**Hand-over after the customer visit**

The customer makes farm sprayers and seeders and sells them through dealers. Growers ask for something that feeds and sows wet or steep ground where a tractor can't go. They want a battery quadcopter that spreads granules, 200 a year.

**Work**
- Carries 50 kg of fertiliser or seed at 0.8 kg/L.
- Spreads 11.3 kg a minute over 12 m, flying at 4 m.
- Hovers 7 minutes fully loaded on one pack. Full thrust is at least 1.7 times take-off weight.
- The pilot sees the way ahead and the load left, to 1 kg. The aircraft senses the ground and obstacles on every side.

**Size and handling**
- At most 40 kg without pack and load; two people lift it.
- Flies from a 3.3 m square mat, rotors included.
- Travels in a trailer 1.4 m wide, 1.4 m long and 1 m high inside. One person readies it without tools or loose parts.
- Survives a fully loaded landing at 2 g.

**Pack, already at the dealers**
- 66.6 V, 30 Ah, 14 kg; 270 mm wide, 122 mm deep, 326 mm high.
- A rail on each narrow side carries it. It goes in from above, onto a blade connector rated 400 A, or 650 A for a minute. Its own lock grips a stud there.

**Surroundings**
- Fertiliser dust, sun, showers, 5 to 40 °C, and a rinse with a garden hose.
- A dealer's mechanic changes an arm or its wiring with hand tools and no soldering.

**Money and our shop**
- Works cost under 14,000 dollars without the pack.
- We are a machining and assembly shop. We can't laminate, and there is no money for hardened production moulds.

# The design

## What 100 kg in the air asks for

The limits add up to 40 + 14 + 50 = 104 kg. I aim for 36 kg empty, so 100 kg at take-off and 245 N per rotor in hover. The load fills 50 / 0.8 = 63 L. A 2 g landing is 2 kN, and I let two of the four legs take it: 1 kN each.

## Rotor size against mat, trailer and pack

Ideal hover power is T^1.5 / √(2ρA). I divide by 0.6 for blade and motor losses and use 80% of the pack's 2.0 kWh.

| Propeller | Electrical power | Hover | Verdict |
|---|---|---|---|
| 1.2 m | 15.4 kW | 6.2 min | too short |
| 1.42 m | 13.0 kW | 7.4 min | chosen |
| 1.6 m, the mat's limit | 11.5 kW | 8.3 min | hinges move out about 120 mm, and the folded width uses up the trailer |

The rotor axes stand 1,081 mm from the centre, 1,529 mm from their neighbours, which leaves 107 mm between tip circles.

The blades are rated 60 kgf a pair at 3,000 rpm, so 25 kgf needs about 1,940 rpm. Shaft power of 2.8 kW then means 14 N m. The direct-drive motor gives 20 N m rated and 32 at peak. Two 6003 bearings carry the shaft; a retainer under the lower one takes the lift.

At 2,700 rpm a 310 g blade pulls 0.31 × 0.28 × 283² = 7 kN on its M8 bolt and sleeve. The blades fold between friction washers that hold each blade with 2.6 N m, so the controllers must start gently.

## Where 63 litres go

| Layout | Result |
|---|---|
| Hopper slung under the frame | filled from below the arms; the aircraft must be lifted off it |
| Hopper dropped through a ring frame | filled from above, lifts out; chosen |

The ring is 486 mm square, of 60 x 30 x 2 carbon box tube on aluminium corner blocks. The bin is 416 mm wide and clears it by 5 mm a side. The pack stands ahead of the bin, 144 mm forward of centre; the load sits about 50 mm aft. Their moments, 14 × 144 and 50 × 50 kg mm, nearly cancel. With the hopper empty the balance moves about 40 mm forward, and the front rotors work some 5% harder.

Four feet under the hopper's shoulders stand on 100 kg load cells. Their slots point to the middle, so the plastic can grow without loading the cells.

## Arms that lift holds shut

| Fold | Result |
|---|---|
| Arm pulls off | loose parts and a 150 A connector at each root |
| Sideways, upright pin | narrower, but lift bends the joint across its pin |
| Down, pin under the tube | lift closes the joint; chosen |

At 490 N of thrust the hinge sees 490 × 0.47 = 230 N m, which presses its faces together. The latch holds only weight and landings. Its toggle lever pulls with 1 kN, 70 mm above the pin: 70 N m. An outer arm of about 4.5 kg, centred 0.45 m out, asks 40 N m at 2 g. A spring catch locks the lever. Folded, each arm clips to its leg with the blades upright.

The 50 x 2 carbon tube sees 490 × 0.70 = 343 N m at its socket; over 3,480 mm³ that is 99 MPa, against about 400 for a twill laminate.

## Legs and handles

Two bent loops of 40 x 1.5 aluminium tube carry the aircraft. 1 kN where a leg touches the ground, 0.16 m outside its socket, gives 160 N m, or 95 MPa, against about 240 MPa yield. Two carbon handle tubes let two people lift 18 kg each.

## Metering and throwing

| Axis | Needs | Has |
|---|---|---|
| Disc, 1,200 rpm | 0.188 kg/s × 126 rad/s × 0.075² m² = 0.13 N m | 0.4 N m |
| Stirrer, 63 rpm | 1.5 N m, estimated | 2 N m, limited to 2.5 |
| Gate, 60° | 0.2 N m under the full head of granules | 1 N m: 0.35 rated at the servo, through 3:1 gearing |
| Camera roll and pitch | 130 g at 20 mm: 0.03 N m | 0.06 N m |

The disc's rim runs at 9.4 m/s. From 4 m up that carries 8.5 m each way without air drag.

## Materials and processes at 200 a year

The cost aim and our tooling rule out hard moulds. Milled parts mostly start from extruded sections or plate, the four arms share all parts but the blades and harnesses, and laminates are bought.

| Pieces | Material | Process and what it asks |
|---|---|---|
| Corner blocks, sockets, hinges, motor mounts | aluminium 6061-T6 | extruded section, milled; constant outline |
| Motor base, bell | aluminium 6061-T6 | turned; base from an extruded wheel |
| Hubs, bridges, levers | aluminium 7075-T6 | milled; 3 mm radius at the hub's pads |
| Corner plates, rear plate, bell lids, deck | aluminium 5052-H32 | laser cut, flat |
| Frame members, arm tubes, blades | carbon fibre | bought, cut and drilled |
| Hopper | HDPE | rotationally moulded; even 3 mm wall, turned thread welded in |
| Nose, rear box | ASA | injection moulded in soft tools; 1° draft |
| Spreader body, chute | PA6-GF30 | injection moulded in soft tools |
| Disc, drive lid, busbar holders | PA12 | printed from powder, no tool |
| Gate, pinion | stainless steel 420 | laser cut, hardened against granules |
| Pod covers | bead foam | moulded |

Motors' active parts, controllers, radars, gimbal, load cells and bearings are bought.

## Power to a folding arm

Hover draws 200 A of the connector's 400, and peak about 600 A of its 650 for a minute. That is also all the pack gives at 20C, so the controllers' total has to be capped below it. Copper busbars in the nose feed the arms. Each harness runs unbroken from its busbar lugs, through frame and hinge, to a 22 mm plug under the motor controller. The lugs pass every bore and the plug passes the hole under the controller, so with the arm off a mechanic can draw the harness out. Sleeving lines the ways through the corner blocks. Grommets, foam gaskets and floor drains protect the nose.

## Building and servicing

The ring comes first, then legs, deck and pack guides. The arms follow without propellers, rear pair first, while a finger can still guide their leads through the open front corners. Lugs are bolted up, the nose is closed, and the hopper goes in with its spreader. Propellers and pack come last. With the pack out, four shoulder screws and one plug free the hopper; a key screw and two clamp screws free an arm from its socket once its leads are off in the nose. A rear arm's new leads also ask for the front arm beside it to come off.

## Check against the brief

| Target | Verdict |
|---|---|
| 50 kg at 0.8 kg/L | met: about 72 L |
| 11.3 kg/min | drive torque met; flow to be tested |
| 12 m swath | throw with air drag to be worked out, then tested |
| 7 min hover | about 7.4 by calculation, 7.1 at 40 °C; to be tested, and if short, the empty mass must fall |
| Thrust 1.7 times weight | about 1.9 if 2,700 rpm is reached; to be tested |
| 40 kg empty, two people | met: 36 kg |
| 3.3 m mat | met: 2.95 m |
| 1.4 x 1.4 x 1 m trailer | met: about 1.22 m square, 0.86 m high |
| No tools or loose parts | met: levers and clips |
| 2 g landing | to be tested by dropping; leg tubes and latches hold by calculation |
| Dealers' pack | met: 271 mm between the guides for its 270, with its connector and stud |
| Load left to 1 kg | to be tested, once the cells' drift over 35 K is known |
| View and sensing | fitted: camera, four side radars, one up, one down; coverage to be tested |
| Dust, sun, showers, rinse, 5 to 40 °C | to be tested; the motors are open to cooling air, so they need sealed bearings and coated windings, which the model doesn't name yet |
| Arm and wiring by hand tools | met for the arm and its harness; the leads between controller and motor have no plug, so those two are changed as one |
| 14,000 dollars | not costed, which must be done before release; shared arm parts, extruded stock, soft tools and the rotational mould serve it |

Weak spots that stay open:
- Losing one rotor means losing the aircraft. The flight controller has to hold it to 5 m/s and 5 m above the ground, and stop the other rotors within 0.5 s of a failure; neither is in the model yet. In that half second they may push it sideways with 1 g, over 3.7 m and up to 9.9 m/s. The fall takes 1.0 s on the level and 1.6 s down a slope of 40%, so its centre comes down within 14 or 20 m. The tips reach 1.8 m further, and near empty three rotors at full thrust push with up to 2.9 g, so 20 m is too little and the distance must be worked out anew. The aircraft has to stay that far inside the field's edge except on its way from and to the mat, and the manual must keep people off the field and as far from the mat and from the way between them during flight. This leaves a strip of more than 14 m unsown, which the customer has yet to accept.
- The hopper's floor slopes only about 30° at the front and sides, so the last granules may hang. It has to be steeper if a spreading test leaves a rest.
- The disc's screws clear flat ground by about 32 mm, so the mat matters. Landing elsewhere needs longer legs, for which the trailer leaves 0.14 m.
- There is no stop button. The pilot disarms by radio or switches off the pack. With the radio dead that switch lies between turning rotors, so when the link is lost the flight controller lands the aircraft and stops them on the ground, and the motor controllers stop them whenever its commands cease. Whether that will do without a button is to be asked of the customer.

design.py (build123d, millimetres) builds the pieces and their assembly, and ends with product, the parts list, where each made piece names the folder of its shop programs. Its other words: bodies: what moves as one, the first standing still; joins: how the copies of a body hold; joints: a tree, each at 0 in the pose drawn; stops: copies that meet at the end of a range; loops: pins that close a linkage; couples: gears, screws, belts and cables; cables: drawn only; order: each copy with the way it comes from, and how far; show: about six seconds of the product at work; limbs: a latch, tab or flap that bends as part of its piece; carries: the load of its use; yearly: how many are made in a year; spec: the ratings, loads, sizes and flows of such a product; drives: what moves each axis; tools: tool points with their payload; balances: it walks, flies, swims or balances. Part 1 of 5:

FILE: design.py
"""Agricultural quadcopter with hopper and spreader, folded for transport. The nose points to -y."""

import functools
import math
from typing import NamedTuple

from build123d import *


# ---------------------------------------------------------------- sizes
# Airframe. Heights on the body count from the plane of the arm axes.
AXIS_HEIGHT = 690
ARM_ANGLES = {"front right": 225, "front left": 315, "rear left": 45, "rear right": 135}
FRAME_HALF, MEMBER_HALF = 243, 198
MEMBER_H, MEMBER_W, MEMBER_WALL = 60, 30, 2
MEMBER_AT = FRAME_HALF - MEMBER_W / 2
FRAME_TOP = MEMBER_H / 2
CORNER = FRAME_HALF - MEMBER_HALF
ROOT_R = (FRAME_HALF + MEMBER_HALF) / math.sqrt(2)
SPIGOT_L, SPIGOT_PLAY = 55, 0.1
SPIGOT_AT = MEMBER_AT - MEMBER_HALF
CABLE_WAY, WAY_END, WAY_CHAMFER, CHAMBER_D, CHAMBER_DEPTH = (22, 26, 7.2), 11, 0.6, 44, 14  # the way: width, height and corner radius
NUT_RELIEF = (9.4, 7.5, 20.8)  # in the spigot's top, for a load cell's rivet nut: width, length and floor
LINER_T, LINER_ENDS = 0.7, (-SPIGOT_L - 3, 3.5)
SIDE_SCREWS = [(11, 16), (11, -16), (39, 23), (39, -23)]  # from the member's end, height
PLATE_SCREW = 25
PLATE_T, FOOT_PLATE_T = 3, 4
DECK_TOP = FRAME_TOP + PLATE_T

# Arms and their clamps
TUBE_D, TUBE_WALL, TUBE_BORE = 50, 2, 50.1
SOCKET_D, SOCKET_L, FLANGE_W, FLANGE_H, FLANGE_T = 58, 68, 63, 59, 8
FLANGE_SCREWS = [(y * 26.5, z * 23) for y in (1, -1) for z in (1, -1)]
LUG_W, LUG_L, LUG_DROP, BLEND = 20, 24, 40, 5.5
CLAMP_SCREWS, CLAMP_DROP = (6, 17), 35
SLIT, SAW_D, SAW_DROP = 2, 50, 47
HINGE_R, MOTOR_R, FOLD = 603, 1081, 92
SLEEVE_D, INNER_L, OUTER_L, SLEEVE_BORE = 57, 72, 74, 44
INNER_STOP, OUTER_STOP = 14, 20  # from the hinge face to the tube's end
PIVOT, PIVOT_D, KNUCKLE_R = (8, -31), 8, 8
TONGUE_W, EARS_W, BUSH_D = 20, 40, 10
TOOTH_Z, TOOTH_L = (1, 19), 7
INNER_RIVETS, OUTER_RIVETS, RIVET_HOLE = (-24, -54), (30, 60), 4.9
RIVET_GRIP = (SLEEVE_D - TUBE_D) / 2 + TUBE_WALL
TUBE_GAP, ARM_KEY, BUNG_AT = 3, 18, (40, 52)  # from the corner's face: the tube's end, the locating screw and the bung
BUNG_LANES = {"plus": 4.5, "minus": -4.5, "signal": 12}  # the heights at which the leads pass it
INNER_TUBE_L = round(HINGE_R - INNER_STOP - ROOT_R - TUBE_GAP, 1)
OUTER_TUBE_L = 495

# Latch: a toggle that shuts 2 mm past its dead centre, over a hump of 0.15, and a sprung catch that locks the shut lever.
# The link is set to 74.4 between its eyes: the shut span of 74.03, 0.12 for the play of its pins, and a squeeze of 0.25, which gives 1 kN at 4 kN/mm;
# 25 N at the lever's tip then starts it open. Like a spring, it is drawn at the length that it is squeezed to on dead centre
LINK_AT, LEVER_AT, LEVER_L = (-9, 41), (8, 39), 91
FORK_PIN = (LEVER_AT[0] - LINK_AT[0], LINK_AT[1] - LEVER_AT[1])  # where the fork's pin lies on the shut lever
LINK_L = round(LEVER_L - math.hypot(*FORK_PIN), 3)
LATCH_PIN_D, LATCH_W, EYE_W, EYE_SLOT, EYE_R = 6, 22, 8, 8.3, 6.5
LEVER_BAR, LEVER_TIP, LEVER_POCKET = (8.5, 13.5), 119, (26, 84, 10)  # the pocket clears barrel and lock nut: from, to, width
BARREL_D, BARREL_AT, BARREL_L, LOCK_NUT_T = 8, 17, 45, 4.7
EYE_D, EYE_NECK, EYE_FINE = 11, 6, 0.5
EYE_THREADS = {"Fork eye": (8, 27), "Lever eye": (8, 22)}
CATCH_T, CATCH_Z, CATCH_SCREWS, CATCH_HOLE = 0.8, (0.5, 8), (56, 65), 9.4
CATCH_LIP, CATCH_BEND, CATCH_FLARE = (-5, 5), 3.2, 35  # where the lip starts and its length, the bend's radius and angle
CATCH_ROOT, CATCH_LIFT = CATCH_SCREWS[0] - 4, 5  # where it bends, and by how many degrees to clear the pin's head
FORK_SAW_AT = 57

# Landing gear and handles
LEG_D, LEG_WALL, LEG_BEND, LEG_SPLAY, ARCH_SLOPE = 40, 1.5, 105, 14, 38
LEG_AT, LEG_TOP, ARCH_HEIGHT = 206, -FRAME_TOP - FOOT_PLATE_T, 115
LEG_LEAN = math.degrees(math.atan(math.sqrt(2) * math.tan(math.radians(LEG_SPLAY))))
LEG_SOCKET_D, LEG_SOCKET_L, LEG_STOP, LEG_SCREW = 46, 52, 17, 14
LEG_LUG, LEG_CLAMP = 35, 30
CROSS_D, CROSS_BORE, PLUG_HEAD, PLUG_NOSE, PLUG_SCREW = 20, 17, 12, (12, 37.5), 10
ARCH_X = LEG_AT + (AXIS_HEIGHT + LEG_TOP - ARCH_HEIGHT) * math.tan(math.radians(LEG_SPLAY))
HANDLE_D, HANDLE_AT, HANDLE_Y, BRACKET_T = 25, (257, -99), 127, 8
BRACKET_SCREW, HANDLE_BLOCK_H = -24, 12
BRACKET_BOLTS = ((-8, 14), (4, 34))  # out from the member's middle, and down from the member to the head

# Motor pod: x runs out along the arm from the rotor axis, z up from the tube's axis
MOUNT_X, MOUNT_D, PLATFORM_W, PLATFORM_Z = (-108, 36), 56, 82, (27, 34)
MOUNT_CLAMPS, MOUNT_CLAMP_DROP = (-92, -30, 24), 34
MOTOR_SCREWS = [(x * 22, y * 34) for x in (1, -1) for y in (1, -1)]
LEAD_HOLE_X, LEAD_HOLE_D, LEAD_PLUG_D, LEAD_PLUG = -92, 24, 22, (-15, 12)  # the plug's foot and nose, from the platform
MOUNT_KEY, AIR_DUCT = (-76, 5.5), (64, 26)  # the locating screw; the duct's end and half width
CONTROLLER_X, CONTROLLER_W, CONTROLLER_H = (-140, -76), 114, 38
CONTROLLER_SCREWS = [(-92, 34), (-92, -34)]
POD_SCREW, POD_SCREW_SEAT, POD_FLANGE = (-36, 30.5), 53, 0.8
POD_PROFILE, POD_NOTCH = [(76, -42), (87, 30), (74, 52)], (-99, 32, -28)  # the notch bares the clamp screws: from, to, up to
RAIL_X, RAIL_W, RAIL_T, RAIL_SCREWS = (-66, 30), 34, 6, [(-56, 5.5), (-8, 5.5)]
CLIP_X, CLIP_T, CLIP_FOOT, CLIP_SCREW, CLIP_MOUTH = 15, 12, 6, 12, 34

# Motor
BELL_D, BASE_D, BASE_H, STATOR_SEAT = 146, 100, 57, 96
STATOR_D, STATOR_Z, STATOR_TEETH, MAGNETS = 132, (59, 91), 36, 42
RING_Z, RING_BORE = (54, 97), 140
BELL_PLATE, BELL_TOP, BOSS_D, LID_T = (97, 101), 111, 56, 2
POSTS, POST_R, POST_W, LID_SCREWS = 16, 67.5, 7, 4
WINDOWS, WINDOW_R, WINDOW_D = 6, 45, 24
SHAFT_D, BEARING_D, BEARING_W, BEARING_Z = 17, 35, 10, (46, 81)
BEARING_SEAT, FLOATING_SEAT = BEARING_D - 0.02, BEARING_D + 0.02  # N7 below, where the lift is taken; G6 above, where the outer ring floats
WAVE_SPRING = (34.5, 28.5, 1.5)  # as fitted under the upper bearing; it preloads both with 90 N, the way the lift pulls
AIR_HOLES, AIR_HOLE_D, AIR_HOLE_Z = (0, 28, 90, 152, 180, 208, 270, 332), 14, 12
SHAFT_HEAD_D, SHAFT_HEAD_Z, RACE_D, RETAINER_T = 24, (107, 114), 22, 3
HUB_SCREWS = [(x * 14, y * 14) for x in (1, -1) for y in (1, -1)]

# Propeller, 1,422 x 508
PROP_D, PROP_PITCH, BLADE_AT, BLADE_TOE = 1422, 508, 46, 2
HUB_W, HUB_T, HUB_PAD = 32, 8, 12
PAD_ROOT = 3  # the radius at the foot of each pad, where the blade bends the hub once a turn
ROOT_D, ROOT_T, BLADE_SLEEVE_D, WASHER_T = 36, 11, 14, 1.5
SPRING_D, SPRING_T, SPRING_FITTED = (14.2, 28), 1, 1.25  # DIN 2093 B 28, 1.8 high when free
BRIDGE_T, BRIDGE_RIB = 4, 1.5
BLADE_Z = BELL_TOP + HUB_PAD + WASHER_T + ROOT_T / 2
SPRING_Z = BLADE_Z + ROOT_T / 2 + WASHER_T
BRIDGE_Z = SPRING_Z + SPRING_FITTED
# from the bolt: station, leading edge, trailing edge, thickness, rise, share of the full pitch angle
BLADE_ROWS = [(9, 14, -14, 9.6, 0, 0), (26, 19, -18, 9.6, 0, 0.03), (55, 28, -32, 9, 0, 0.3), (90, 35, -46, 8.4, 0, 0.66), (145, 38, -54, 7.8, 0, 0.93),
              (205, 39, -50, 7.2, 0, 1), (305, 38, -39, 6.3, 2, 1), (430, 38, -27, 5.2, 5, 1), (525, 36, -19, 4.3, 4, 1), (605, 29, -15, 3.5, -4, 1),
              (640, 20, -16, 3, -11, 1), (PROP_D / 2 - BLADE_AT, 8, -19, 2.6, -19, 1)]
# the section's control points: share of the chord, fullness in the wing and in the shank, camber
AEROFOIL, BLADE_EDGE = [(0, 0, 0, 0), (0, 1.5, 1.3, 0), (0.55, 1.1, 1.3, 0.08), (1, 0, 0, 0)], 0.9
ROTOR_POSE = (0, 0, -2, 2.5)
BLADE_SWING = (205, 234)  # until the trailing edge meets the bell, or the leading edge the hub

# Nose, rear box, battery
SHELL, DRAFT, RIB_DRAFT, SHUT_OFF = 2.5, 1, 0.6, 4
NOSE_Y, NOSE_W, COVER_REAR, COVER_KNEE, COVER_TOP = -366, 84, -128, -214, 122
COVER_SLOPE = ((-205, 108), (NOSE_Y, 90))
COVER_BEVEL, RADAR_WINDOW = ((FRAME_HALF, 103), (219, COVER_TOP)), (-196, -136)
WELL, DOCK_WELL = (143, -208), (72, -274)
COVER_SCREWS = [(s * x, y) for s in (1, -1) for x, y in ((80.5, -357.5), (234.5, -211))]
HOUSING_W, HOUSING_FLOOR, HOUSING_SILL = 130, -106, -20
HOUSING_SCREWS = [(60, -346), (-60, -346)]
HOUSING_LUG, LUG_SEAT = (137, 8), FRAME_HALF + 0.8
ANTENNA_AT, PUCK_Y = (203, -144), -321
BATTERY_W, BATTERY_Y, BATTERY_Z = 270, (-205, -83), (-230, 96)
GUIDE_X, GUIDE_Y, GUIDE_W, GUIDE_T, GUIDE_FLOOR, GUIDE_END = 135.5, -149, 42, 20, 9, -181
GUIDE_TRACK, GUIDE_SCREW, GUIDE_FUNNEL = (19, 6, -172), (16, 12), (8, 22, 9, 50)  # the ramp: back and down; the track's flare: aside and down
STANDOFF_D, STANDOFF_BORE, STANDOFF_Z, STANDOFF_SEAT = 12, 6, (17.5, -17.5), 12.5  # behind the side member; the screws' heads sit so deep in the guide
STANDOFF_L = MEMBER_AT - MEMBER_W / 2 - GUIDE_X - GUIDE_T
DOCK_Y, DOCK_TOP, DOCK_POLE, DOCK_SCREW, DOCK_STUD, DOCK_BLADES = -257, 58, 16, 36, (0, -233), (-22, -11, 11, 22)
POLE_D, DOCK_SLOT, DOCK_SEAL, DOCK_GAP = 16, (51, 19), (59, 27, 1.5), 1.5  # the deck's slot, the groove round it, the pack's nose over the dock
SEAL_T, SEAL_GAP, HOUSING_REAR = 1.5, 1, FRAME_HALF + 1.8  # foam gaskets
BUS_Y, BUS_W, BUS_T, BUS_HALF, BUS_Z = -316, 16, 5, 112, {"plus": 2, "minus": -10}
BUS_LUGS, BUS_TAP, HOLDER_X, LUG_WASHER_T, LUG_ACCESS_D = (80, 100), 64, 48, 1.2, 12
POWER_LUG, TAP_LUG, TAP_FUSE = (9, 14), (4.5, 10), (10, 34)  # barrel and its length
POWER_LEAD, SIGNAL_LEAD = 7.5, 3.5  # 6 AWG in silicone; shielded CAN
LEAD_WINDOW, DECK_LEAD_HOLE = (78, 116), (90, -274)
GROMMET_D, FLOOR_LEAD_D, WINDOW_Z = 16, 11, (-14, 16)  # the plugs pass these holes, and the slit grommets go in after them
FLIGHT_Y, FLIGHT_SIZE = -303, (80, 46, 24)
BOARD_AT, BOARD_SIZE, BOARD_T = (0, -297, -93), (112, 72), 1.6
BOARD_HOLES = [(x * 51, y * 31) for x in (1, -1) for y in (1, -1)]
BOARD_PLUGS = {"J1": (-33, 28), "J2": (-8, -30), "J3": (10, -30), "J4": (-26, -30), "J5": (30, 28), "J6": (26, -30)}
RADAR_AT, RADAR_SCREW, GIMBAL_AT, GIMBAL_SCREW = (-50, -302), 30, (70, -287), 14
GIMBAL_DROP = 120
BOX_HALF, BOX_REAR, BOX_Z, BOX_SCREWS, BOX_SCREW_Z = 122, 280, (-46, 80), (-100, 0, 100), -35
BOX_RIVETS, RADIO_X = [(-40, -14), (40, -14), (95, 14)], -88
BOX_EAR, EAR_SIZE = (127.5, -22), (5.5, 7)  # its screw, and how far the ear reaches beside and above that
AERIALS_X, AERIAL_Z, AERIAL_SIZE = (45, 100), 20, (14, 80, 1.5)  # 2.4 GHz and 4G, behind the plastic

# Hopper and spreader
HOPPER_WALL, HOPPER_EDGE, MOUTH_EDGE, NECK_ROOT = 3, 8, 5.5, 3
BIN_HALF, BIN_FRONT, BIN_FOOT, BIN_DRAFT = 208, -104, -464, 4.5
WELL_BACK, FLUTES, FLUTE_R = (-74, -256), (-112, 0, 112), 24
HEAD_HALF, HEAD_FRONT, HEAD_REAR, HEAD_Z = 241, COVER_REAR + 4, 225, (42, COVER_TOP)
FILLER_Y, FILLER_D, FILLER_TOP, CAP_D = 45, 200, 143, 211
FILLER_PITCH, FILLER_BORE, FILLER_MOUTH, CAP_BORE, CAP_WALL, GASKET_T, GASKET_GAP = 6, 184, 191, 194, 5.8, 3, 2  # M200 x 6, its flanks 3 deep
CHANNEL, CHANNEL_NUTS = (-120, 62, 14, 4), (50, -38)  # the cable channel in the top: x, its end, width and depth; the closed nuts for its clips
NECK_Y, NECK_D, NECK_Z = 95, 100, (-580, -546)
NECK_TRIM = 5  # the neck is moulded shut, so far below the spreader's seat, and cut off on its gasket
COLLAR_SCREWS, COLLAR_SCREW_Z, COLLAR_DRAINS, DRAIN_D = (90, 198, 342), 19, (18, 162, 270), 3.5
THROAT = NECK_D / 2 + 6  # half the flat round the neck
JUNCTION_AT, JUNCTION_SCREW = 20, 44
CELLS_Y, FOOT_L, FOOT_T, FOOT_HALF, FOOT_SCREW = (-94, 120), 38, 8, 12, (12, 2.5)
FOOT_SLIDE, LOCK_SLOT, LOCK_SHOULDER, STUD_FLAT = 2, (7.4, 5.4), (5, 10), 4.2  # the foot's float each way, the slot for its shoulder screw, and where that seats
FOOT_SLANT = math.degrees(math.atan2((CELLS_Y[1] - CELLS_Y[0]) / 2, MEMBER_AT))
CELL_L, CELL_W, CELL_T, CELL_SCREW, CELL_STUD = 64, 26, 3.5, 26, 10
CELL_TOP = HEAD_Z[0] - FOOT_T - FRAME_TOP
# The spreader's heights count from the seat for the neck's gasket
SPREADER_D, COLLAR_D, COLLAR_H, POD_D = 150, 115, 29, 46
DRIVE_BOX = (76, 58.5, 96, 8)  # half width, front, back, rim
FLOOR_Z, GATE_Z, CHUTE_Z, SKIRT_Z, DISC_Z = -35, -36.8, -37.2, -58, -76
GATE_T, GATE_TURN, PORTS, PORT_R, PORT_ANGLE = 1.5, 60, 3, (28, 45), 52
MODULE, GATE_TEETH, PINION_TEETH, PINION_T = 2, 54, 18, 2
SERVO_Y = MODULE * (GATE_TEETH + PINION_TEETH) / 2
SERVO_Z, SERVO_EARS = -21, [(-34.85, 5), (14.65, -5)]
HORN_D, HORN_Z, HORN_SCREWS = 20, (-14, -11), [(7, 0), (-7, 0)]  # the round horn of a standard servo, M3 on a 14 mm circle
CHUTE_SCREWS, CHUTE_T = [(62, 22), (-62, 22)], 3
RIM_R, RIM_SCREWS, RIM_SCREW_R = 78, (225, 270, 315), 78.5
DRIVE_LID_SCREWS = [(x, y) for y in (86, 68) for x in (66, -66)]
DISC_MOTOR_D, DISC_MOTOR_L, DISC_MOTOR_FOOT, DISC_MOTOR_CIRCLE = 50, 32, (30, 5), 22  # it hangs under the chute, inside the ring of the ports
DISC_CIRCLE, DISC_PILOT, VANES = 18, 8, 6
DISC_HUB = CHUTE_Z - CHUTE_T - DISC_MOTOR_L - DISC_Z
GEARMOTOR_D, GEARMOTOR_L, GEARMOTOR_CIRCLE, GEARMOTOR_Z, POD_LID = 37, 68, 31, 42, 3  # it hangs by its face from the pod's top
STIRRER_SHAFT_D, STIRRER_FLATS, SHAFT_SEAL, SEAL_Z = 10, 7, (16, 4), 44
STIRRER_Z, STIRRER_T, STIRRER_W, STIRRER_R, STIRRER_ENDS = 53, 5, 16, 33, (-27, 96)
STIRRER_ROOT = STIRRER_R - 1.5 * STIRRER_T

# Screws: ISO 261 coarse pitches, ISO 273 medium clearance holes, pilots for ST4.2, ST3.5 and ST2.9
PITCH = {3: 0.5, 4: 0.7, 5: 0.8, 6: 1, 8: 1.25}
CLEAR = {3: 3.4, 4: 4.5, 5: 5.5, 6: 6.6, 8: 9}
RIVET_NUTS = {3: (5, 8, 0.8, 6.9, 3.7), 4: (6, 6.9, 0.5, 8.7, 4.5)}  # blind rivet nuts as set: hole, head, its height, depth, thread length
LARGE_PILOT, PILOT, SMALL_PILOT = 3.3, 2.7, 2.3
X, Y, Z = Vector(1, 0, 0), Vector(0, 1, 0), Vector(0, 0, 1)
STANDING = (Align.CENTER, Align.CENTER, Align.MIN)


# ---------------------------------------------------------------- features
class Bore(NamedTuple):
    """A hole from a point on the surface. kind: drill, ream, tap (blind) or tap through."""
    at: tuple
    along: Vector
    d: float
    depth: float
    kind: str = "drill"
    sink: float = 0
    fine: float = 0

    @property
    def pitch(self):
        return self.fine or PITCH[self.d]

    @property
    def core(self):
        return round(self.d - self.pitch, 2) if "tap" in self.kind else self.d

    @property
    def drilled(self):
        return self.depth + 2 * self.pitch if self.kind == "tap" else self.depth


def drill(bores):
    """Takes the holes out of the part that is being built; blind threads end in the drill's point."""
    cutters = []
    for b in bores:
        mouth = Plane(b.at, z_dir=b.along)
        cutters.append(Solid.make_cylinder(b.d / 2, b.depth, mouth))
        if b.kind == "tap":
            cutters.append(Solid.make_cylinder(b.core / 2, b.drilled, mouth))
            cutters.append(Solid.make_cone(b.core / 2, 0, 0.3 * b.core, mouth.offset(b.drilled)))
        if b.sink:
            cutters.append(Solid.make_cone(b.sink / 2, 0, b.sink / 2, mouth))
    add(cutters, mode=Mode.SUBTRACT)


def contour(*corners):
    """A face through the corners (x, y); a third number rounds that corner."""
    points, edges, ends = [Vector(c[0], c[1]) for c in corners], [], []
    for k, (corner, p) in enumerate(zip(corners, points)):
        back, on = (points[k - 1] - p).normalized(), (points[(k + 1) % len(points)] - p).normalized()
        radius, half = corner[2] if len(corner) > 2 else 0, math.radians(back.get_angle(on)) / 2
        ends.append((p + back * radius / math.tan(half), p + (back + on).normalized() * radius * (1 / math.sin(half) - 1), p + on * radius / math.tan(half)) if radius else (p, None, p))
    for (start, middle, end), (following, _, _) in zip(ends, ends[1:] + ends[:1]):
        if middle is not None:
            edges.append(Edge.make_three_point_arc(start, middle, end))
        if (following - end).length > 1e-5:
            edges.append(Edge.make_line(end, following))
    return Face(Wire(edges))


def mirrored(*half):
    """The corners of an outline that is symmetric about its y axis, from those with x > 0."""
    return [*half, *[(-c[0], *c[1:]) for c in reversed(half)]]


def prism(face, plane, start, end, mode=Mode.ADD):
    """Extrudes the face between two offsets of the plane."""
    extrude(plane.offset(start) * face, amount=end - start, dir=plane.z_dir, mode=mode)


def turned(*corners, arc=360, mode=Mode.ADD):
    """Revolves the outline (radius, z) about z."""
    revolve(Plane.XZ * contour(*corners), Axis.Z if arc > 0 else -Axis.Z, abs(arc), mode=mode)


def post(d, z0, z1, at=(0, 0), mode=Mode.ADD):
    with Locations((*at, z0)):
        Cylinder(d / 2, z1 - z0, align=STANDING, mode=mode)


def rod(d, at, along, length, mode=Mode.ADD):
    add(Solid.make_cylinder(d / 2, length, Plane(at, z_dir=along)), mode=mode)


def block(xs, ys, zs, radius=0, mode=Mode.ADD):
    """A box between the given limits, with its upright edges rounded."""
    prism(contour(*[(xs[i], ys[j], radius) for i, j in ((0, 0), (1, 0), (1, 1), (0, 1))]), Plane.XY, *zs, mode=mode)


def slope(view, a, b):
    """A bounding plane that shows as the line from a to b in the view "xy", "xz" or "yz"; the solid lies to its left."""
    u, v = ({"x": X, "y": Y, "z": Z}[c] for c in view)
    return u * a[0] + v * a[1], u * (b[1] - a[1]) - v * (b[0] - a[0])


def facet(a, b, c):
    """A bounding plane through three points that run counter-clockwise seen from outside."""
    a, b, c = Vector(a), Vector(b), Vector(c)
    return a, (b - a).cross(c - a)


def leaning(planes, level, draft=DRAFT, pull=Z):
    """The bounding planes with draft: they keep their place at that level, and close in along the pull."""
    return [(point + pull * (level - point.dot(pull)), normal.normalized() + pull * math.tan(math.radians(draft))) for point, normal in planes]


def boss(d, top, root, at=(0, 0), mode=Mode.ADD):
    """A drafted post that is d across at its free end."""
    length = abs(top - root)
    add(Solid.make_cone(d / 2, d / 2 + length * math.tan(math.radians(RIB_DRAFT)), length, Plane((*at, top), z_dir=Z * (root - top))), mode=mode)


def faceted(planes, inset=0, edge=0):
    """The convex body inside the planes and their mirror images in x, less a wall of inset, its edges rounded."""
    with BuildPart() as body:
        Box(2000, 2000, 2000)
        for point, normal in planes:
            for s in (1, -1) if abs(normal.X) > 1e-9 else (1,):
                n = Vector(s * normal.X, normal.Y, normal.Z).normalized()
                split(bisect_by=Plane(Vector(s * point.X, point.Y, point.Z) - n * (edge if edge > max(inset, 0) else inset), z_dir=n), keep=Keep.BOTTOM)
        if edge > max(inset, 0):
            offset(amount=edge - inset, kind=Kind.ARC)
    return body.part


def ribbed(d, *ribs):
    """The section of a clamp sleeve: a disc with ribs (width, reach up or down) blended into it."""
    with BuildSketch() as section:
        Circle(d / 2)
        for width, reach in ribs:
            with Locations((0, reach / 2)):
                Rectangle(width, abs(reach))
        roots = [v for v in section.vertices() if abs(math.hypot(v.X, v.Y) - d / 2) < 1e-4 and any(abs(abs(v.X) - w / 2) < 1e-4 for w, _ in ribs)]
        if roots:
            fillet(roots, BLEND)
    return section.sketch.face()


def saw_cut(start, end, z, width):
    """What a slitting saw takes on its way along x at the height z."""
    r = SAW_D / 2
    prism(contour((start - r, z - r, r), (end + r, z - r, r), (end + r, z + r, r), (start - r, z + r, r)), Plane.XZ, -width / 2, width / 2, Mode.SUBTRACT)


def clamp_holes(xs, drop=CLAMP_DROP, m=4):
    """Screws across a slit lug: clear in one half, tapped in the other."""
    return [b for x in xs for b in (Bore((x, LUG_W / 2, -drop), -Y, CLEAR[m], LUG_W / 2), Bore((x, -SLIT / 2, -drop), -Y, m, (LUG_W - SLIT) / 2, "tap through"))]


def rivet_holes(xs, d=SLEEVE_D):
    return [Bore((x, s * d / 2, 0), -s * Y, RIVET_HOLE, 8) for x in xs for s in (1, -1)]


def polar(r, angle):
    return r * math.cos(math.radians(angle)), r * math.sin(math.radians(angle))


# ---------------------------------------------------------------- frame
def either_leg(bore):
    """The hole in one spigot of a corner block, and its like in the other."""
    (x, y, z), way = bore.at, bore.along
    return [bore, bore._replace(at=(y, x, z), along=Vector(way.Y, way.X, way.Z))]


SPIGOT_HALF, SPIGOT_TOP = MEMBER_W / 2 - MEMBER_WALL - SPIGOT_PLAY, FRAME_TOP - MEMBER_WALL - SPIGOT_PLAY
LEG_BOLT_AT = LEG_AT - MEMBER_HALF
SPIGOTS = [Pos(SPIGOT_AT, 0, 0), Pos(0, SPIGOT_AT, 0) * Rot(0, 0, -90)]  # each points to its own -y
CORNER_FACE_HOLES = [Bore((CORNER / 2 + y / math.sqrt(2), CORNER / 2 - y / math.sqrt(2), z), -(X + Y).normalized(), 5, 13.5, "tap") for y, z in FLANGE_SCREWS]
CORNER_HOLES = [*[b for along, z in SIDE_SCREWS for b in either_leg(Bore((SPIGOT_AT + SPIGOT_HALF, -along, z), -X, 4, 9.5, "tap"))],
                *either_leg(Bore((SPIGOT_AT, -PLATE_SCREW, SPIGOT_TOP), -Z, 4, 9, "tap")),
                *either_leg(Bore((SPIGOT_AT, -PLATE_SCREW, -SPIGOT_TOP), Z, 5, 11.5, "tap")),
                Bore((LEG_BOLT_AT, LEG_BOLT_AT, FRAME_TOP), -Z, CLEAR[6], MEMBER_H),
                *[b for z in STANDOFF_Z for b in either_leg(Bore((SPIGOT_AT - SPIGOT_HALF, -MEMBER_HALF - GUIDE_Y, z), X, 5, 9.5, "tap"))]]


def cable_way(grow=0):
    """The section of the way through a spigot."""
    width, height, radius = CABLE_WAY
    return contour(*mirrored((width / 2 + grow, -height / 2 - grow, radius + grow), (width / 2 + grow, height / 2 + grow, radius + grow)))


def nut_relief():
    width, _, floor = NUT_RELIEF
    return contour(*mirrored((width / 2, floor, 2.7), (width / 2, FRAME_TOP)))


def make_corner_block():
    """Two spigots go into the frame members; the slanted face carries the arm socket. Leads pass from either spigot into the arm, or round into the other spigot, on R26 or more."""
    spigot = contour(*[(SPIGOT_AT + y * SPIGOT_HALF, z * SPIGOT_TOP, 2) for y, z in ((-1, -1), (1, -1), (1, 1), (-1, 1))])
    with BuildPart() as corner:
        prism(contour((0, 0), (CORNER, 0), (0, CORNER)), Plane.XY, -FRAME_TOP, FRAME_TOP)
        prism(spigot, Plane.XZ, 0, SPIGOT_L)
        prism(spigot, Plane.YZ, -SPIGOT_L, 0)
        rod(CHAMBER_D, (CORNER / 2, CORNER / 2, 0), -(X + Y), CHAMBER_DEPTH, Mode.SUBTRACT)
        for place in SPIGOTS:
            mouth = Plane(place * Plane.XZ.offset(SPIGOT_L).location)
            prism(cable_way(), mouth, -SPIGOT_L - WAY_END, 0, Mode.SUBTRACT)
            extrude(mouth * cable_way(WAY_CHAMFER), amount=WAY_CHAMFER, dir=-mouth.z_dir, taper=45, mode=Mode.SUBTRACT)
            prism(nut_relief(), mouth, -NUT_RELIEF[1], 0, Mode.SUBTRACT)
        drill(CORNER_FACE_HOLES + CORNER_HOLES)
    return corner.part


def make_way_liner():
    """A length of sleeving that takes the way's shape and stands out at both its ends, so that no lead lies on the aluminium."""
    with BuildPart() as liner:
        for grow, mode in ((-0.03, Mode.ADD), (-0.03 - LINER_T, Mode.SUBTRACT)):
            prism(cable_way(grow), Plane.XZ, -LINER_ENDS[1], -LINER_ENDS[0], mode)
    return liner.part


def frame_member(holes, windows=()):
    """Carbon box tube along x with its outer face toward -y; windows are (x0, x1, z0, z1) in that face."""
    ends = [b for s in (1, -1) for b in (
        *[Bore((s * (MEMBER_HALF - along), -MEMBER_W / 2, z), Y, CLEAR[4], 3) for along, z in SIDE_SCREWS],
        Bore((s * (MEMBER_HALF - PLATE_SCREW), 0, FRAME_TOP), -Z, CLEAR[4], 3),
        Bore((s * (MEMBER_HALF - PLATE_SCREW), 0, -FRAME_TOP), Z, CLEAR[5], 3))]
    with BuildPart() as member:
        with BuildSketch(Plane.YZ):
            RectangleRounded(MEMBER_W, MEMBER_H, 2)
            RectangleRounded(MEMBER_W - 2 * MEMBER_WALL, MEMBER_H - 2 * MEMBER_WALL, 1, mode=Mode.SUBTRACT)
        extrude(amount=MEMBER_HALF, both=True)
        chamfer([edge for end in member.faces().filter_by(Axis.X) for edge in end.inner_wires()[0].edges()], 0.5)
        drill(ends + holes)
        for x0, x1, z0, z1 in windows:
            prism(contour((x0, z0, 5), (x1, z0, 5), (x1, z1, 5), (x0, z1, 5)), Plane.XZ, MEMBER_W / 2 - 3, MEMBER_W, Mode.SUBTRACT)
    return member.part


def side_member(hand):
    """x runs aft on the left side (hand 1), and forward on the right."""
    holes = [b for s in (1, -1) for b in (Bore((s * HANDLE_Y, -MEMBER_W / 2, BRACKET_SCREW), Y, CLEAR[4], 3), *[Bore((s * HANDLE_Y, -x, -FRAME_TOP), Z, CLEAR[4], 3) for x, _ in BRACKET_BOLTS])]
    holes += [Bore((hand * GUIDE_Y, MEMBER_W / 2, z), -Y, CLEAR[5], 3) for z in STANDOFF_Z]
    return frame_member(holes + [Bore((hand * y + s * CELL_SCREW, 0, FRAME_TOP), -Z, RIVET_NUTS[4][0], 3) for y in CELLS_Y for s in (1, -1)])


def make_left_side_member():
    return side_member(1)


def make_right_side_member():
    return side_member(-1)


def make_front_member():
    holes = [Bore((s * HOUSING_LUG[0], -MEMBER_W / 2, HOUSING_LUG[1]), Y, RIVET_NUTS[3][0], 3) for s in (1, -1)]
    return frame_member(holes, [(s * LEAD_WINDOW[0], s * LEAD_WINDOW[1], *WINDOW_Z) for s in (1, -1)])


def make_rear_member():
    holes = [Bore((-x, -MEMBER_W / 2, z), Y, RIVET_HOLE, 3) for x, z in BOX_RIVETS]
    holes += [Bore((s * BOX_EAR[0], -MEMBER_W / 2, BOX_EAR[1]), Y, RIVET_NUTS[3][0], 3) for s in (1, -1)]
    return frame_member(holes, [(-RADIO_X - 8, -RADIO_X + 12, -3, 15)])


PLATE_HOLES = [(SPIGOT_AT, -PLATE_SCREW), (-PLATE_SCREW, SPIGOT_AT)]
LEG_SCREWS = [(LEG_BOLT_AT + s * LEG_SCREW / math.sqrt(2), LEG_BOLT_AT - s * LEG_SCREW / math.sqrt(2)) for s in (1, -1)]
FOOT_PLATE_SINKS = [Bore((*at, FOOT_PLATE_T), -Z, CLEAR[4], FOOT_PLATE_T, sink=9.2) for at in LEG_SCREWS]


def make_corner_plate():
    with BuildPart() as plate:
        prism(contour((CORNER, 0, 2), (0, CORNER, 2), (-36, CORNER, 3), (-36, 17, 3), (17, -36, 3), (CORNER, -36, 3)), Plane.XY, 0, PLATE_T)
        drill([Bore((*at, 0), Z, CLEAR[4], PLATE_T) for at in PLATE_HOLES] + [Bore((LEG_BOLT_AT, LEG_BOLT_AT, 0), Z, CLEAR[6], PLATE_T)])
    return plate.part


def make_foot_plate():
    with BuildPart() as plate:
        prism(contour((CORNER, 2, 4), (2, CORNER, 4), (-36, CORNER, 3), (-36, -6, 8), (-6, -36, 8), (CORNER, -36, 3)), Plane.XY, 0, FOOT_PLATE_T)
        drill([Bore((*at, 0), Z, CLEAR[5], FOOT_PLATE_T) for at in PLATE_HOLES] + [Bore((LEG_BOLT_AT, LEG_BOLT_AT, 0), Z, CLEAR[6], FOOT_PLATE_T)] + FOOT_PLATE_SINKS)
    return plate.part


SOCKET_FLANGE_HOLES = [Bore((0, y, z), X, CLEAR[5], FLANGE_T) for y, z in FLANGE_SCREWS]
SOCKET_KEY = Bore((ARM_KEY, 0, -FLANGE_H / 2), Z, 5, 5, "tap through")  # its screw clocks the arm to 0.2 degrees and keeps it in
SOCKET_CLAMP = clamp_holes([SOCKET_L - x for x in CLAMP_SCREWS], CLAMP_DROP + 0.5)


def make_arm_socket():
    lug, drop = SOCKET_L - LUG_L, LUG_DROP + 0.5
    with BuildPart() as socket:
        prism(ribbed(SOCKET_D, (LUG_W, -drop)), Plane.YZ, FLANGE_T, SOCKET_L)
        prism(contour((0, 35), (0, -FLANGE_H / 2), (lug, -FLANGE_H / 2, BLEND), (lug, -drop, 2), (SOCKET_L, -drop, 2), (SOCKET_L, 35)), Plane.XZ, -40, 40, Mode.INTERSECT)
        with BuildSketch(Plane.YZ):
            RectangleRounded(FLANGE_W, FLANGE_H, 4)
        extrude(amount=FLANGE_T)
        rod(TUBE_BORE, (0, 0, 0), X, SOCKET_L, Mode.SUBTRACT)
        saw_cut(lug, SOCKET_L + SAW_D, -SAW_DROP, SLIT)
        drill([*SOCKET_FLANGE_HOLES, *SOCKET_CLAMP, SOCKET_KEY])
    return socket.part


# ---------------------------------------------------------------- landing gear
LEG_UP = Vector(0, -math.sin(math.radians(LEG_LEAN)), math.cos(math.radians(LEG_LEAN)))
LEG_SOCKET_CLAMP = [b for x in CLAMP_SCREWS for b in (Bore((LUG_W / 2, LEG_CLAMP, x - LEG_SOCKET_L), -X, CLEAR[4], LUG_W / 2),
                                                      Bore((-SLIT / 2, LEG_CLAMP, x - LEG_SOCKET_L), -X, 4, (LUG_W - SLIT) / 2, "tap through"))]
LEG_SOCKET_HOLES = [Bore((0, 0, 0), -LEG_UP, 6, 21, "tap through"), *[Bore((s * LEG_SCREW, 0, 0), -LEG_UP, 4, 10, "tap") for s in (1, -1)]]
LEG_SAW = (42, -LEG_SOCKET_L + 18)  # the slitting saw's centre, out from the axis and along it


def make_leg_socket():
    """z runs up the leg, and the lug points to the middle of the aircraft."""
    r = SAW_D / 2
    with BuildPart() as socket:
        prism(ribbed(LEG_SOCKET_D, (LUG_W, LEG_LUG)), Plane.XY, -LEG_SOCKET_L, 20)
        split(bisect_by=Plane((0, 0, 0), z_dir=LEG_UP), keep=Keep.BOTTOM)
        post(LEG_D + 0.1, -LEG_SOCKET_L, -LEG_STOP, mode=Mode.SUBTRACT)
        prism(contour((LEG_SAW[0] - r, -110), (LEG_SAW[0] + r, -110), (LEG_SAW[0] + r, LEG_SAW[1] + r, r), (LEG_SAW[0] - r, LEG_SAW[1] + r, r)), Plane.YZ, -SLIT / 2, SLIT / 2, Mode.SUBTRACT)
        drill(LEG_SOCKET_CLAMP + LEG_SOCKET_HOLES)
    return socket.part


LOOP_SLOPE = math.cos(math.radians(LEG_SPLAY))
LOOP_LEAN = math.degrees(math.atan(math.sin(math.radians(LEG_SPLAY))))
LOOP_ARCH = (AXIS_HEIGHT + LEG_TOP - ARCH_HEIGHT) / LOOP_SLOPE
LOOP_HOLES = [Bore((0, -LOOP_ARCH, 0) + s * Vector(0, -math.sin(math.radians(LEG_SPLAY)), LOOP_SLOPE) * (LEG_D / 2), -s * Vector(0, -math.sin(math.radians(LEG_SPLAY)), LOOP_SLOPE), d, 6)
              for s, d in ((1, CLEAR[6]), (-1, PLUG_NOSE[0] + 0.2))]


def loop_corners():
    """The centre line of a landing loop in its own plane, from one socket to the other."""
    lean, rise = math.radians(LOOP_LEAN), math.radians(ARCH_SLOPE)
    down = (AXIS_HEIGHT + LEG_TOP - LEG_D / 2) / LOOP_SLOPE - LEG_BEND
    across = LEG_AT + down * math.tan(lean) - LEG_BEND / math.cos(lean)
    turn = math.pi / 2 + lean + rise
    toe = Vector(across, -down) + Vector(math.cos(lean - turn / 2), math.sin(lean - turn / 2)) * LEG_BEND / math.cos(turn / 2)
    half = [(LEG_AT + LEG_STOP * math.sin(lean), -LEG_STOP * math.cos(lean)), (toe.X, toe.Y), (toe.X - (-LOOP_ARCH - toe.Y) / math.tan(rise), -LOOP_ARCH)]
    return mirrored(*half)


def make_landing_loop():
    with BuildPart() as loop:
        with BuildLine() as centre:
            FilletPolyline(*loop_corners(), radius=LEG_BEND)
        with BuildSketch(Plane(centre.line @ 0, z_dir=centre.line % 0)):
            Circle(LEG_D / 2)
            Circle(LEG_D / 2 - LEG_WALL, mode=Mode.SUBTRACT)
        sweep(path=centre.line)
        drill(LOOP_HOLES)
    return loop.part


def carbon_tube(d, bore, length, holes=()):
    with BuildPart() as tube:
        with BuildSketch(Plane.YZ):
            Circle(d / 2)
            Circle(bore / 2, mode=Mode.SUBTRACT)
        extrude(amount=length)
        chamfer(tube.edges().filter_by(GeomType.CIRCLE), 0.4)
        if holes:
            drill(holes)
    return tube.part


CROSS_HALF = ARCH_X - LEG_D / 2 - PLUG_HEAD
PLUG_PROFILE = [(PLUG_NOSE[0] / 2 - 0.5, PLUG_NOSE[1]), (PLUG_NOSE[0] / 2, PLUG_NOSE[1] - 0.5), (PLUG_NOSE[0] / 2, 0), (CROSS_D / 2, 0), (CROSS_D / 2, -PLUG_HEAD),
                (CROSS_BORE / 2 - 0.08, -PLUG_HEAD), (CROSS_BORE / 2 - 0.08, -PLUG_HEAD - 24.5), (CROSS_BORE / 2 - 0.58, -PLUG_HEAD - 25)]
PLUG_THREAD = Bore((0, 0, PLUG_NOSE[1]), -Z, 6, 15.5, "tap")
PLUG_CROSS_THREAD = Bore((CROSS_BORE / 2, 0, -PLUG_HEAD - PLUG_SCREW), -X, 3, 8, "tap")


def make_cross_tube():
    return carbon_tube(CROSS_D, CROSS_BORE, 2 * CROSS_HALF, [Bore((x, -CROSS_D / 2, 0), Y, CLEAR[3], 3) for x in (PLUG_SCREW, 2 * CROSS_HALF - PLUG_SCREW)])


def make_cross_plug():
    """Bonded and screwed into the cross tube; its nose crosses the landing tube."""
    with BuildPart() as plug:
        turned((0, PLUG_PROFILE[0][1]), *PLUG_PROFILE, (0, PLUG_PROFILE[-1][1]))
        drill([PLUG_THREAD, PLUG_CROSS_THREAD])
    return plug.part


BRACKET_HOLES = [Bore((x, -FRAME_TOP - grip, BRACKET_T / 2), Y, CLEAR[4], grip) for x, grip in BRACKET_BOLTS]
BLOCK_HALF, BLOCK_FOOT = MEMBER_W / 2 - MEMBER_WALL - 0.1, MEMBER_WALL - FRAME_TOP
BLOCK_THREADS = [Bore((BLOCK_HALF, BRACKET_SCREW, BRACKET_T / 2), -X, 4, 7, "tap"), *[Bore((x, BLOCK_FOOT, BRACKET_T / 2), Y, 4, HANDLE_BLOCK_H, "tap through") for x, _ in BRACKET_BOLTS]]

def make_handle_bracket():
    """Two bolts draw it up against the side member, each from a step in its inner edge. 500 N inward on one bracket puts 1.9 kN on the outer bolt, and 500 N outward 1.4 kN on the inner."""
    x, z, half = HANDLE_AT[0] - MEMBER_AT, HANDLE_AT[1], MEMBER_W / 2
    (inner, lug, _), (outer, step, _) = (b.at for b in BRACKET_HOLES)
    with BuildPart() as bracket:
        with BuildSketch():
            add(contour((-half, -FRAME_TOP), (-half, lug, 2), (inner + 6, lug, 1.5), (inner + 6, step, 1.5), (outer + 5.5, step, 1.5), (x - 16.6, z - 6.6), (x + 16.8, z + 6.2), (half + 1, -FRAME_TOP)))
            with Locations((x, z)):
                Circle(18)
                Circle(HANDLE_D / 2 + 0.15, mode=Mode.SUBTRACT)
        extrude(amount=BRACKET_T)
        drill(BRACKET_HOLES)
    return bracket.part


def make_handle_block():
    """The nut for the bracket's bolts, inside the side member."""
    with BuildPart() as nut:
        block((-BLOCK_HALF, BLOCK_HALF), (BLOCK_FOOT, BLOCK_FOOT + HANDLE_BLOCK_H), (0, BRACKET_T), 1.5)
        drill(BLOCK_THREADS)
    return nut.part


def make_handle_tube():
    return carbon_tube(HANDLE_D, HANDLE_D - 3, 2 * HANDLE_Y + BRACKET_T)


# ---------------------------------------------------------------- folding arm
def make_inner_tube():
    key = Bore((ARM_KEY - TUBE_GAP, 0, -TUBE_D / 2), Z, 5.15, 4)
    return carbon_tube(TUBE_D, TUBE_D - 2 * TUBE_WALL, INNER_TUBE_L, [key, *rivet_holes([INNER_TUBE_L + INNER_STOP + x for x in INNER_RIVETS], TUBE_D)])


def make_outer_tube():
    pod = MOTOR_R - HINGE_R - OUTER_STOP
    leads, key = Bore((pod + LEAD_HOLE_X, 0, TUBE_D / 2), -Z, LEAD_HOLE_D + 0.2, 10), Bore((pod + MOUNT_KEY[0], MOUNT_KEY[1], -TUBE_D / 2), Z, 4.15, 5)
    return carbon_tube(TUBE_D, TUBE_D - 2 * TUBE_WALL, OUTER_TUBE_L, [leads, key, *rivet_holes([x - OUTER_STOP for x in OUTER_RIVETS], TUBE_D)])


def make_arm_bung():
    """Grips the leads at the root of the arm, and keeps the dust and splashes that enter the open hinge out of the frame."""
    start, end = BUNG_AT
    with BuildPart() as bung:
        rod(TUBE_D - 2 * TUBE_WALL + 0.3, (start, 0, 0), X, end - start)
        chamfer(bung.edges().filter_by(GeomType.CIRCLE), 1)
        drill([Bore((start, 0, z), X, SIGNAL_LEAD if lead == "signal" else POWER_LEAD, end - start) for lead, z in BUNG_LANES.items()])
    return bung.part


STRIP = SLEEVE_D / 2 + 0.5  # a narrow flat stays between the lugs under each sleeve
FORK_TOP, LUG_ROOT = LEVER_AT[1] + LEVER_BAR[0], 26
INNER_PIN_HOLES = [Bore((PIVOT[0], TONGUE_W / 2, PIVOT[1]), -Y, BUSH_D, TONGUE_W, "ream"), Bore((LINK_AT[0], LATCH_W / 2, LINK_AT[1]), -Y, LATCH_PIN_D, LATCH_W, "ream")]
INNER_CLAMP = clamp_holes([x - INNER_L for x in CLAMP_SCREWS])
OUTER_PIN_HOLES = [Bore((PIVOT[0], EARS_W / 2, PIVOT[1]), -Y, PIVOT_D, EARS_W, "ream"), Bore((LEVER_AT[0], EYE_W / 2, LEVER_AT[1]), -Y, LATCH_PIN_D, EYE_W, "ream")]
OUTER_CLAMP = clamp_holes([OUTER_L - x for x in CLAMP_SCREWS])


def make_inner_hinge():
    """The fixed half; x = 0 is the face that the outer half closes on."""
    lug, (px, pz), r = LUG_L - INNER_L, PIVOT, KNUCKLE_R
    with BuildPart() as half:
        prism(ribbed(SLEEVE_D, (LUG_W, -LUG_DROP)), Plane.YZ, -INNER_L, -LUG_ROOT)
        prism(ribbed(SLEEVE_D, (LUG_W, -LUG_DROP), (LATCH_W, FORK_TOP)), Plane.YZ, -LUG_ROOT, 0)
        prism(contour((-INNER_L, 30), (-INNER_L, -LUG_DROP, 2), (lug, -LUG_DROP, 2), (lug, -STRIP, BLEND), (-19, -STRIP, BLEND), (-6, pz - r, 8), (0, pz - r),
                      (0, FORK_TOP, 7), (-16, FORK_TOP, 7), (-LUG_ROOT, 32), (-LUG_ROOT, 30)), Plane.XZ, -40, 40, Mode.INTERSECT)
        prism(contour((0, pz - r), (px + r, pz - r, r), (px + r, pz + r, r), (0, pz + r)), Plane.XZ, -TONGUE_W / 2, TONGUE_W / 2)
        with BuildSketch(Plane.YZ):  # two teeth take the twist
            Circle(SLEEVE_D / 2)
            with Locations((0, sum(TOOTH_Z) / 2)):
                Rectangle(SLEEVE_D + 2, TOOTH_Z[1] - TOOTH_Z[0], mode=Mode.INTERSECT)
        extrude(amount=TOOTH_L)
        rod(SLEEVE_BORE, (-INNER_L, 0, 0), X, 100, Mode.SUBTRACT)
        rod(TUBE_BORE, (-INNER_L, 0, 0), X, INNER_L - INNER_STOP, Mode.SUBTRACT)
        saw_cut(-INNER_L - SAW_D, lug, -SAW_DROP, SLIT)
        saw_cut(-INNER_L, SAW_D, FORK_SAW_AT, EYE_SLOT)
        drill(INNER_PIN_HOLES + INNER_CLAMP + rivet_holes(INNER_RIVETS))
    return half.part


def make_outer_hinge():
    lug, (px, pz), r, top = OUTER_L - LUG_L, PIVOT, KNUCKLE_R - 0.2, LEVER_AT[1] + EYE_R
    with BuildPart() as half:
        prism(ribbed(SLEEVE_D, (EARS_W, -LUG_DROP), (EYE_W, top)), Plane.YZ, 0, LUG_ROOT)
        prism(ribbed(SLEEVE_D, (LUG_W, -LUG_DROP)), Plane.YZ, LUG_ROOT, OUTER_L)
        prism(contour((0, pz - r, KNUCKLE_R), (px + 4, pz - r, r), (LUG_ROOT + 2, -STRIP, BLEND), (lug, -STRIP, BLEND), (lug, -LUG_DROP, 2), (OUTER_L, -LUG_DROP, 2), (OUTER_L, 30),
                      (LUG_ROOT, 30), (LUG_ROOT, 32), (LEVER_AT[0] + 3, top, 7), (0, top, 8)), Plane.XZ, -40, 40, Mode.INTERSECT)
        block((-1, px + KNUCKLE_R + 1.5), (-TONGUE_W / 2 - 0.15, TONGUE_W / 2 + 0.15), (-50, 0), mode=Mode.SUBTRACT)
        block((-1, TOOTH_L + 0.5), (-40, 40), (TOOTH_Z[0] - 1.3, TOOTH_Z[1] + 0.1), mode=Mode.SUBTRACT)
        rod(SLEEVE_BORE, (0, 0, 0), X, OUTER_L, Mode.SUBTRACT)
        rod(TUBE_BORE, (OUTER_STOP, 0, 0), X, OUTER_L, Mode.SUBTRACT)
        saw_cut(lug, OUTER_L + SAW_D, -SAW_DROP, SLIT)
        drill(OUTER_PIN_HOLES + OUTER_CLAMP + rivet_holes(OUTER_RIVETS))
    return half.part


LEVER_HOLES = [Bore((x, LATCH_W / 2, 0), -Y, LATCH_PIN_D, LATCH_W, "ream") for x in (0, LEVER_L)]


CATCH_SCREW_Z = 4.5
CATCH_THREADS = [Bore((x, LATCH_W / 2, CATCH_SCREW_Z), -Y, 3, (LATCH_W - LEVER_POCKET[2]) / 2, "tap through") for x in CATCH_SCREWS]


def make_latch_lever():
    """x runs from its pivot to the link's pin; shut, its bar lies on the fork of the inner half. A pad on one side carries the catch."""
    (under, top), half, (start, end, width), (first, last) = LEVER_BAR, LATCH_W / 2, LEVER_POCKET, CATCH_SCREWS
    with BuildPart() as lever:
        prism(contour((-9, top, 2), (-9, 4), (-5, -EYE_R, 5), (EYE_R, -EYE_R, 6), (EYE_R, under, BLEND), (34, under, BLEND), (40, 1, 3), (LEVER_L - 10, 1, BLEND), (LEVER_L - 5, -EYE_R, 6),
                      (LEVER_L + 5, -EYE_R, 6), (LEVER_L + 11, under, 6), (LEVER_TIP, under), (LEVER_TIP, top - 2), (LEVER_L + 12, top)), Plane.XZ, -20, 20)
        root, tip = [(-9, half), (9, half, 4), (12, 14, 2), (30, 14, 2), (37, 8.5, 4)], [(LEVER_L + 10, half, 4), (LEVER_TIP, 7)]
        plain, padded = [*root, (LEVER_L - 14, 8.5, 4), (LEVER_L - 9, half, 2), *tip], [*root, (first - 9, 8.5, 4), (first - 4, half, 2), *tip]
        prism(contour(*padded, *[(c[0], -c[1], *c[2:]) for c in reversed(plain)]), Plane.XY, -10, 20, Mode.INTERSECT)
        block((-20, LEVER_TIP + 1), (-EYE_SLOT / 2, EYE_SLOT / 2), (-10, under), mode=Mode.SUBTRACT)
        block((start, end), (-width / 2, width / 2), (-10, under), 3.2, Mode.SUBTRACT)
        drill(LEVER_HOLES + CATCH_THREADS)
    return lever.part


def catch_blank(lip_end):
    """The catch laid flat: a leaf along the lever, with an eye for the head of the fork's pin and a lip that ends at lip_end."""
    (x, y), (low, high), end = FORK_PIN, CATCH_Z, CATCH_SCREWS[1] + 4
    with BuildPart() as blank:
        with BuildSketch():
            add(contour((x - 7.5, high + 0.3, 2), (x - 7.5, lip_end, 1), (x + 7.5, lip_end, 1), (x + 7.5, low, 2), (end, low, 2), (end, high + 0.3, 2)))
            with Locations((x, y)):
                Circle(CATCH_HOLE / 2, mode=Mode.SUBTRACT)
            with Locations(*[(at, CATCH_SCREW_Z) for at in CATCH_SCREWS]):
                Circle(1.6, mode=Mode.SUBTRACT)
        extrude(amount=-CATCH_T)
    return blank.part


def make_latch_catch():
    """As the lever shuts, the lip rides over the pin's head and the eye drops round it; a finger lifts the lip with 10 N to free it."""
    (start, length), x = CATCH_LIP, FORK_PIN[0]
    bend = Axis((0, start, -CATCH_T - CATCH_BEND), X)
    with BuildPart() as catch:
        add(catch_blank(start - length))
        split(bisect_by=Plane.XZ.offset(-start), keep=Keep.BOTTOM)
        revolve(Plane.XZ.offset(-start) * contour((x - 7.5, 0), (x + 7.5, 0), (x + 7.5, -CATCH_T), (x - 7.5, -CATCH_T)), bend, CATCH_FLARE)
        add(split(catch_blank(start - length), Plane.XZ.offset(-start), Keep.TOP, mode=Mode.PRIVATE).rotate(bend, CATCH_FLARE))
    return catch.part


BARREL_THREADS = [Bore((0, 0, 0), X, 5, 12, "tap"), Bore((BARREL_L, 0, 0), -X, 5, 12, "tap", fine=EYE_FINE)]
BARREL_HOLE = Bore((BARREL_L / 2, 0, BARREL_D / 2), -Z, 3, BARREL_D)


def make_link_barrel():
    """M5 at one end and M5 x 0.5 at the other: a pin in the cross hole sets the link by 0.3 a turn, and a nut on the fork's eye locks it."""
    with BuildPart() as barrel:
        rod(BARREL_D, (0, 0, 0), X, BARREL_L)
        drill([*BARREL_THREADS, BARREL_HOLE])
    return barrel.part


EYE_BORE = Bore((0, 0, EYE_W), -Z, LATCH_PIN_D, EYE_W, "ream")


def eye_shank(end):
    return [(2, end), (2.5, end - 0.5), (2.5, EYE_NECK)]


def eye_blank(end):
    with BuildPart() as blank:
        with BuildSketch():
            Circle(EYE_D / 2)
            Rectangle(end, 6, align=(Align.MIN, Align.CENTER))
        extrude(amount=EYE_W)
    return blank.part


def link_eye(end):
    with BuildPart() as eye:
        add(eye_blank(EYE_NECK))
        revolve(Plane.XY.offset(EYE_W / 2) * contour(*[(x, r) for r, x in eye_shank(end)], (EYE_NECK, 0), (end, 0)), Axis((0, 0, EYE_W / 2), X))
        drill([EYE_BORE])
    return eye.part


def make_fork_eye():
    return link_eye(EYE_THREADS["Fork eye"][1])


def make_lever_eye():
    return link_eye(EYE_THREADS["Lever eye"][1])


def pin_profile(d, grip):
    """A headed pin, from its tip to its head; the head bears at z = 0."""
    r, end = d / 2 - 0.02, -grip - 0.2
    return [(r - 0.4, end), (r, end + 0.4), (r, 0), (0.75 * d, 0), (0.75 * d, 1.4), (0.75 * d - 0.6, 2)]


HINGE_PIN, HINGE_PIN_THREAD = pin_profile(PIVOT_D, EARS_W), Bore((0, 0, -EARS_W - 0.2), Z, 5, 11.5, "tap")
LATCH_PIN, LATCH_PIN_THREAD = pin_profile(LATCH_PIN_D, LATCH_W), Bore((0, 0, -LATCH_W - 0.2), Z, 4, 9.5, "tap")


def tapped_round(profile, thread):
    with BuildPart() as pin:
        turned((0, profile[0][1]), *profile, (0, profile[-1][1]))
        drill([thread])
    return pin.part


def make_hinge_pin():
    return tapped_round(HINGE_PIN, HINGE_PIN_THREAD)


def make_latch_pin():
    return tapped_round(LATCH_PIN, LATCH_PIN_THREAD)
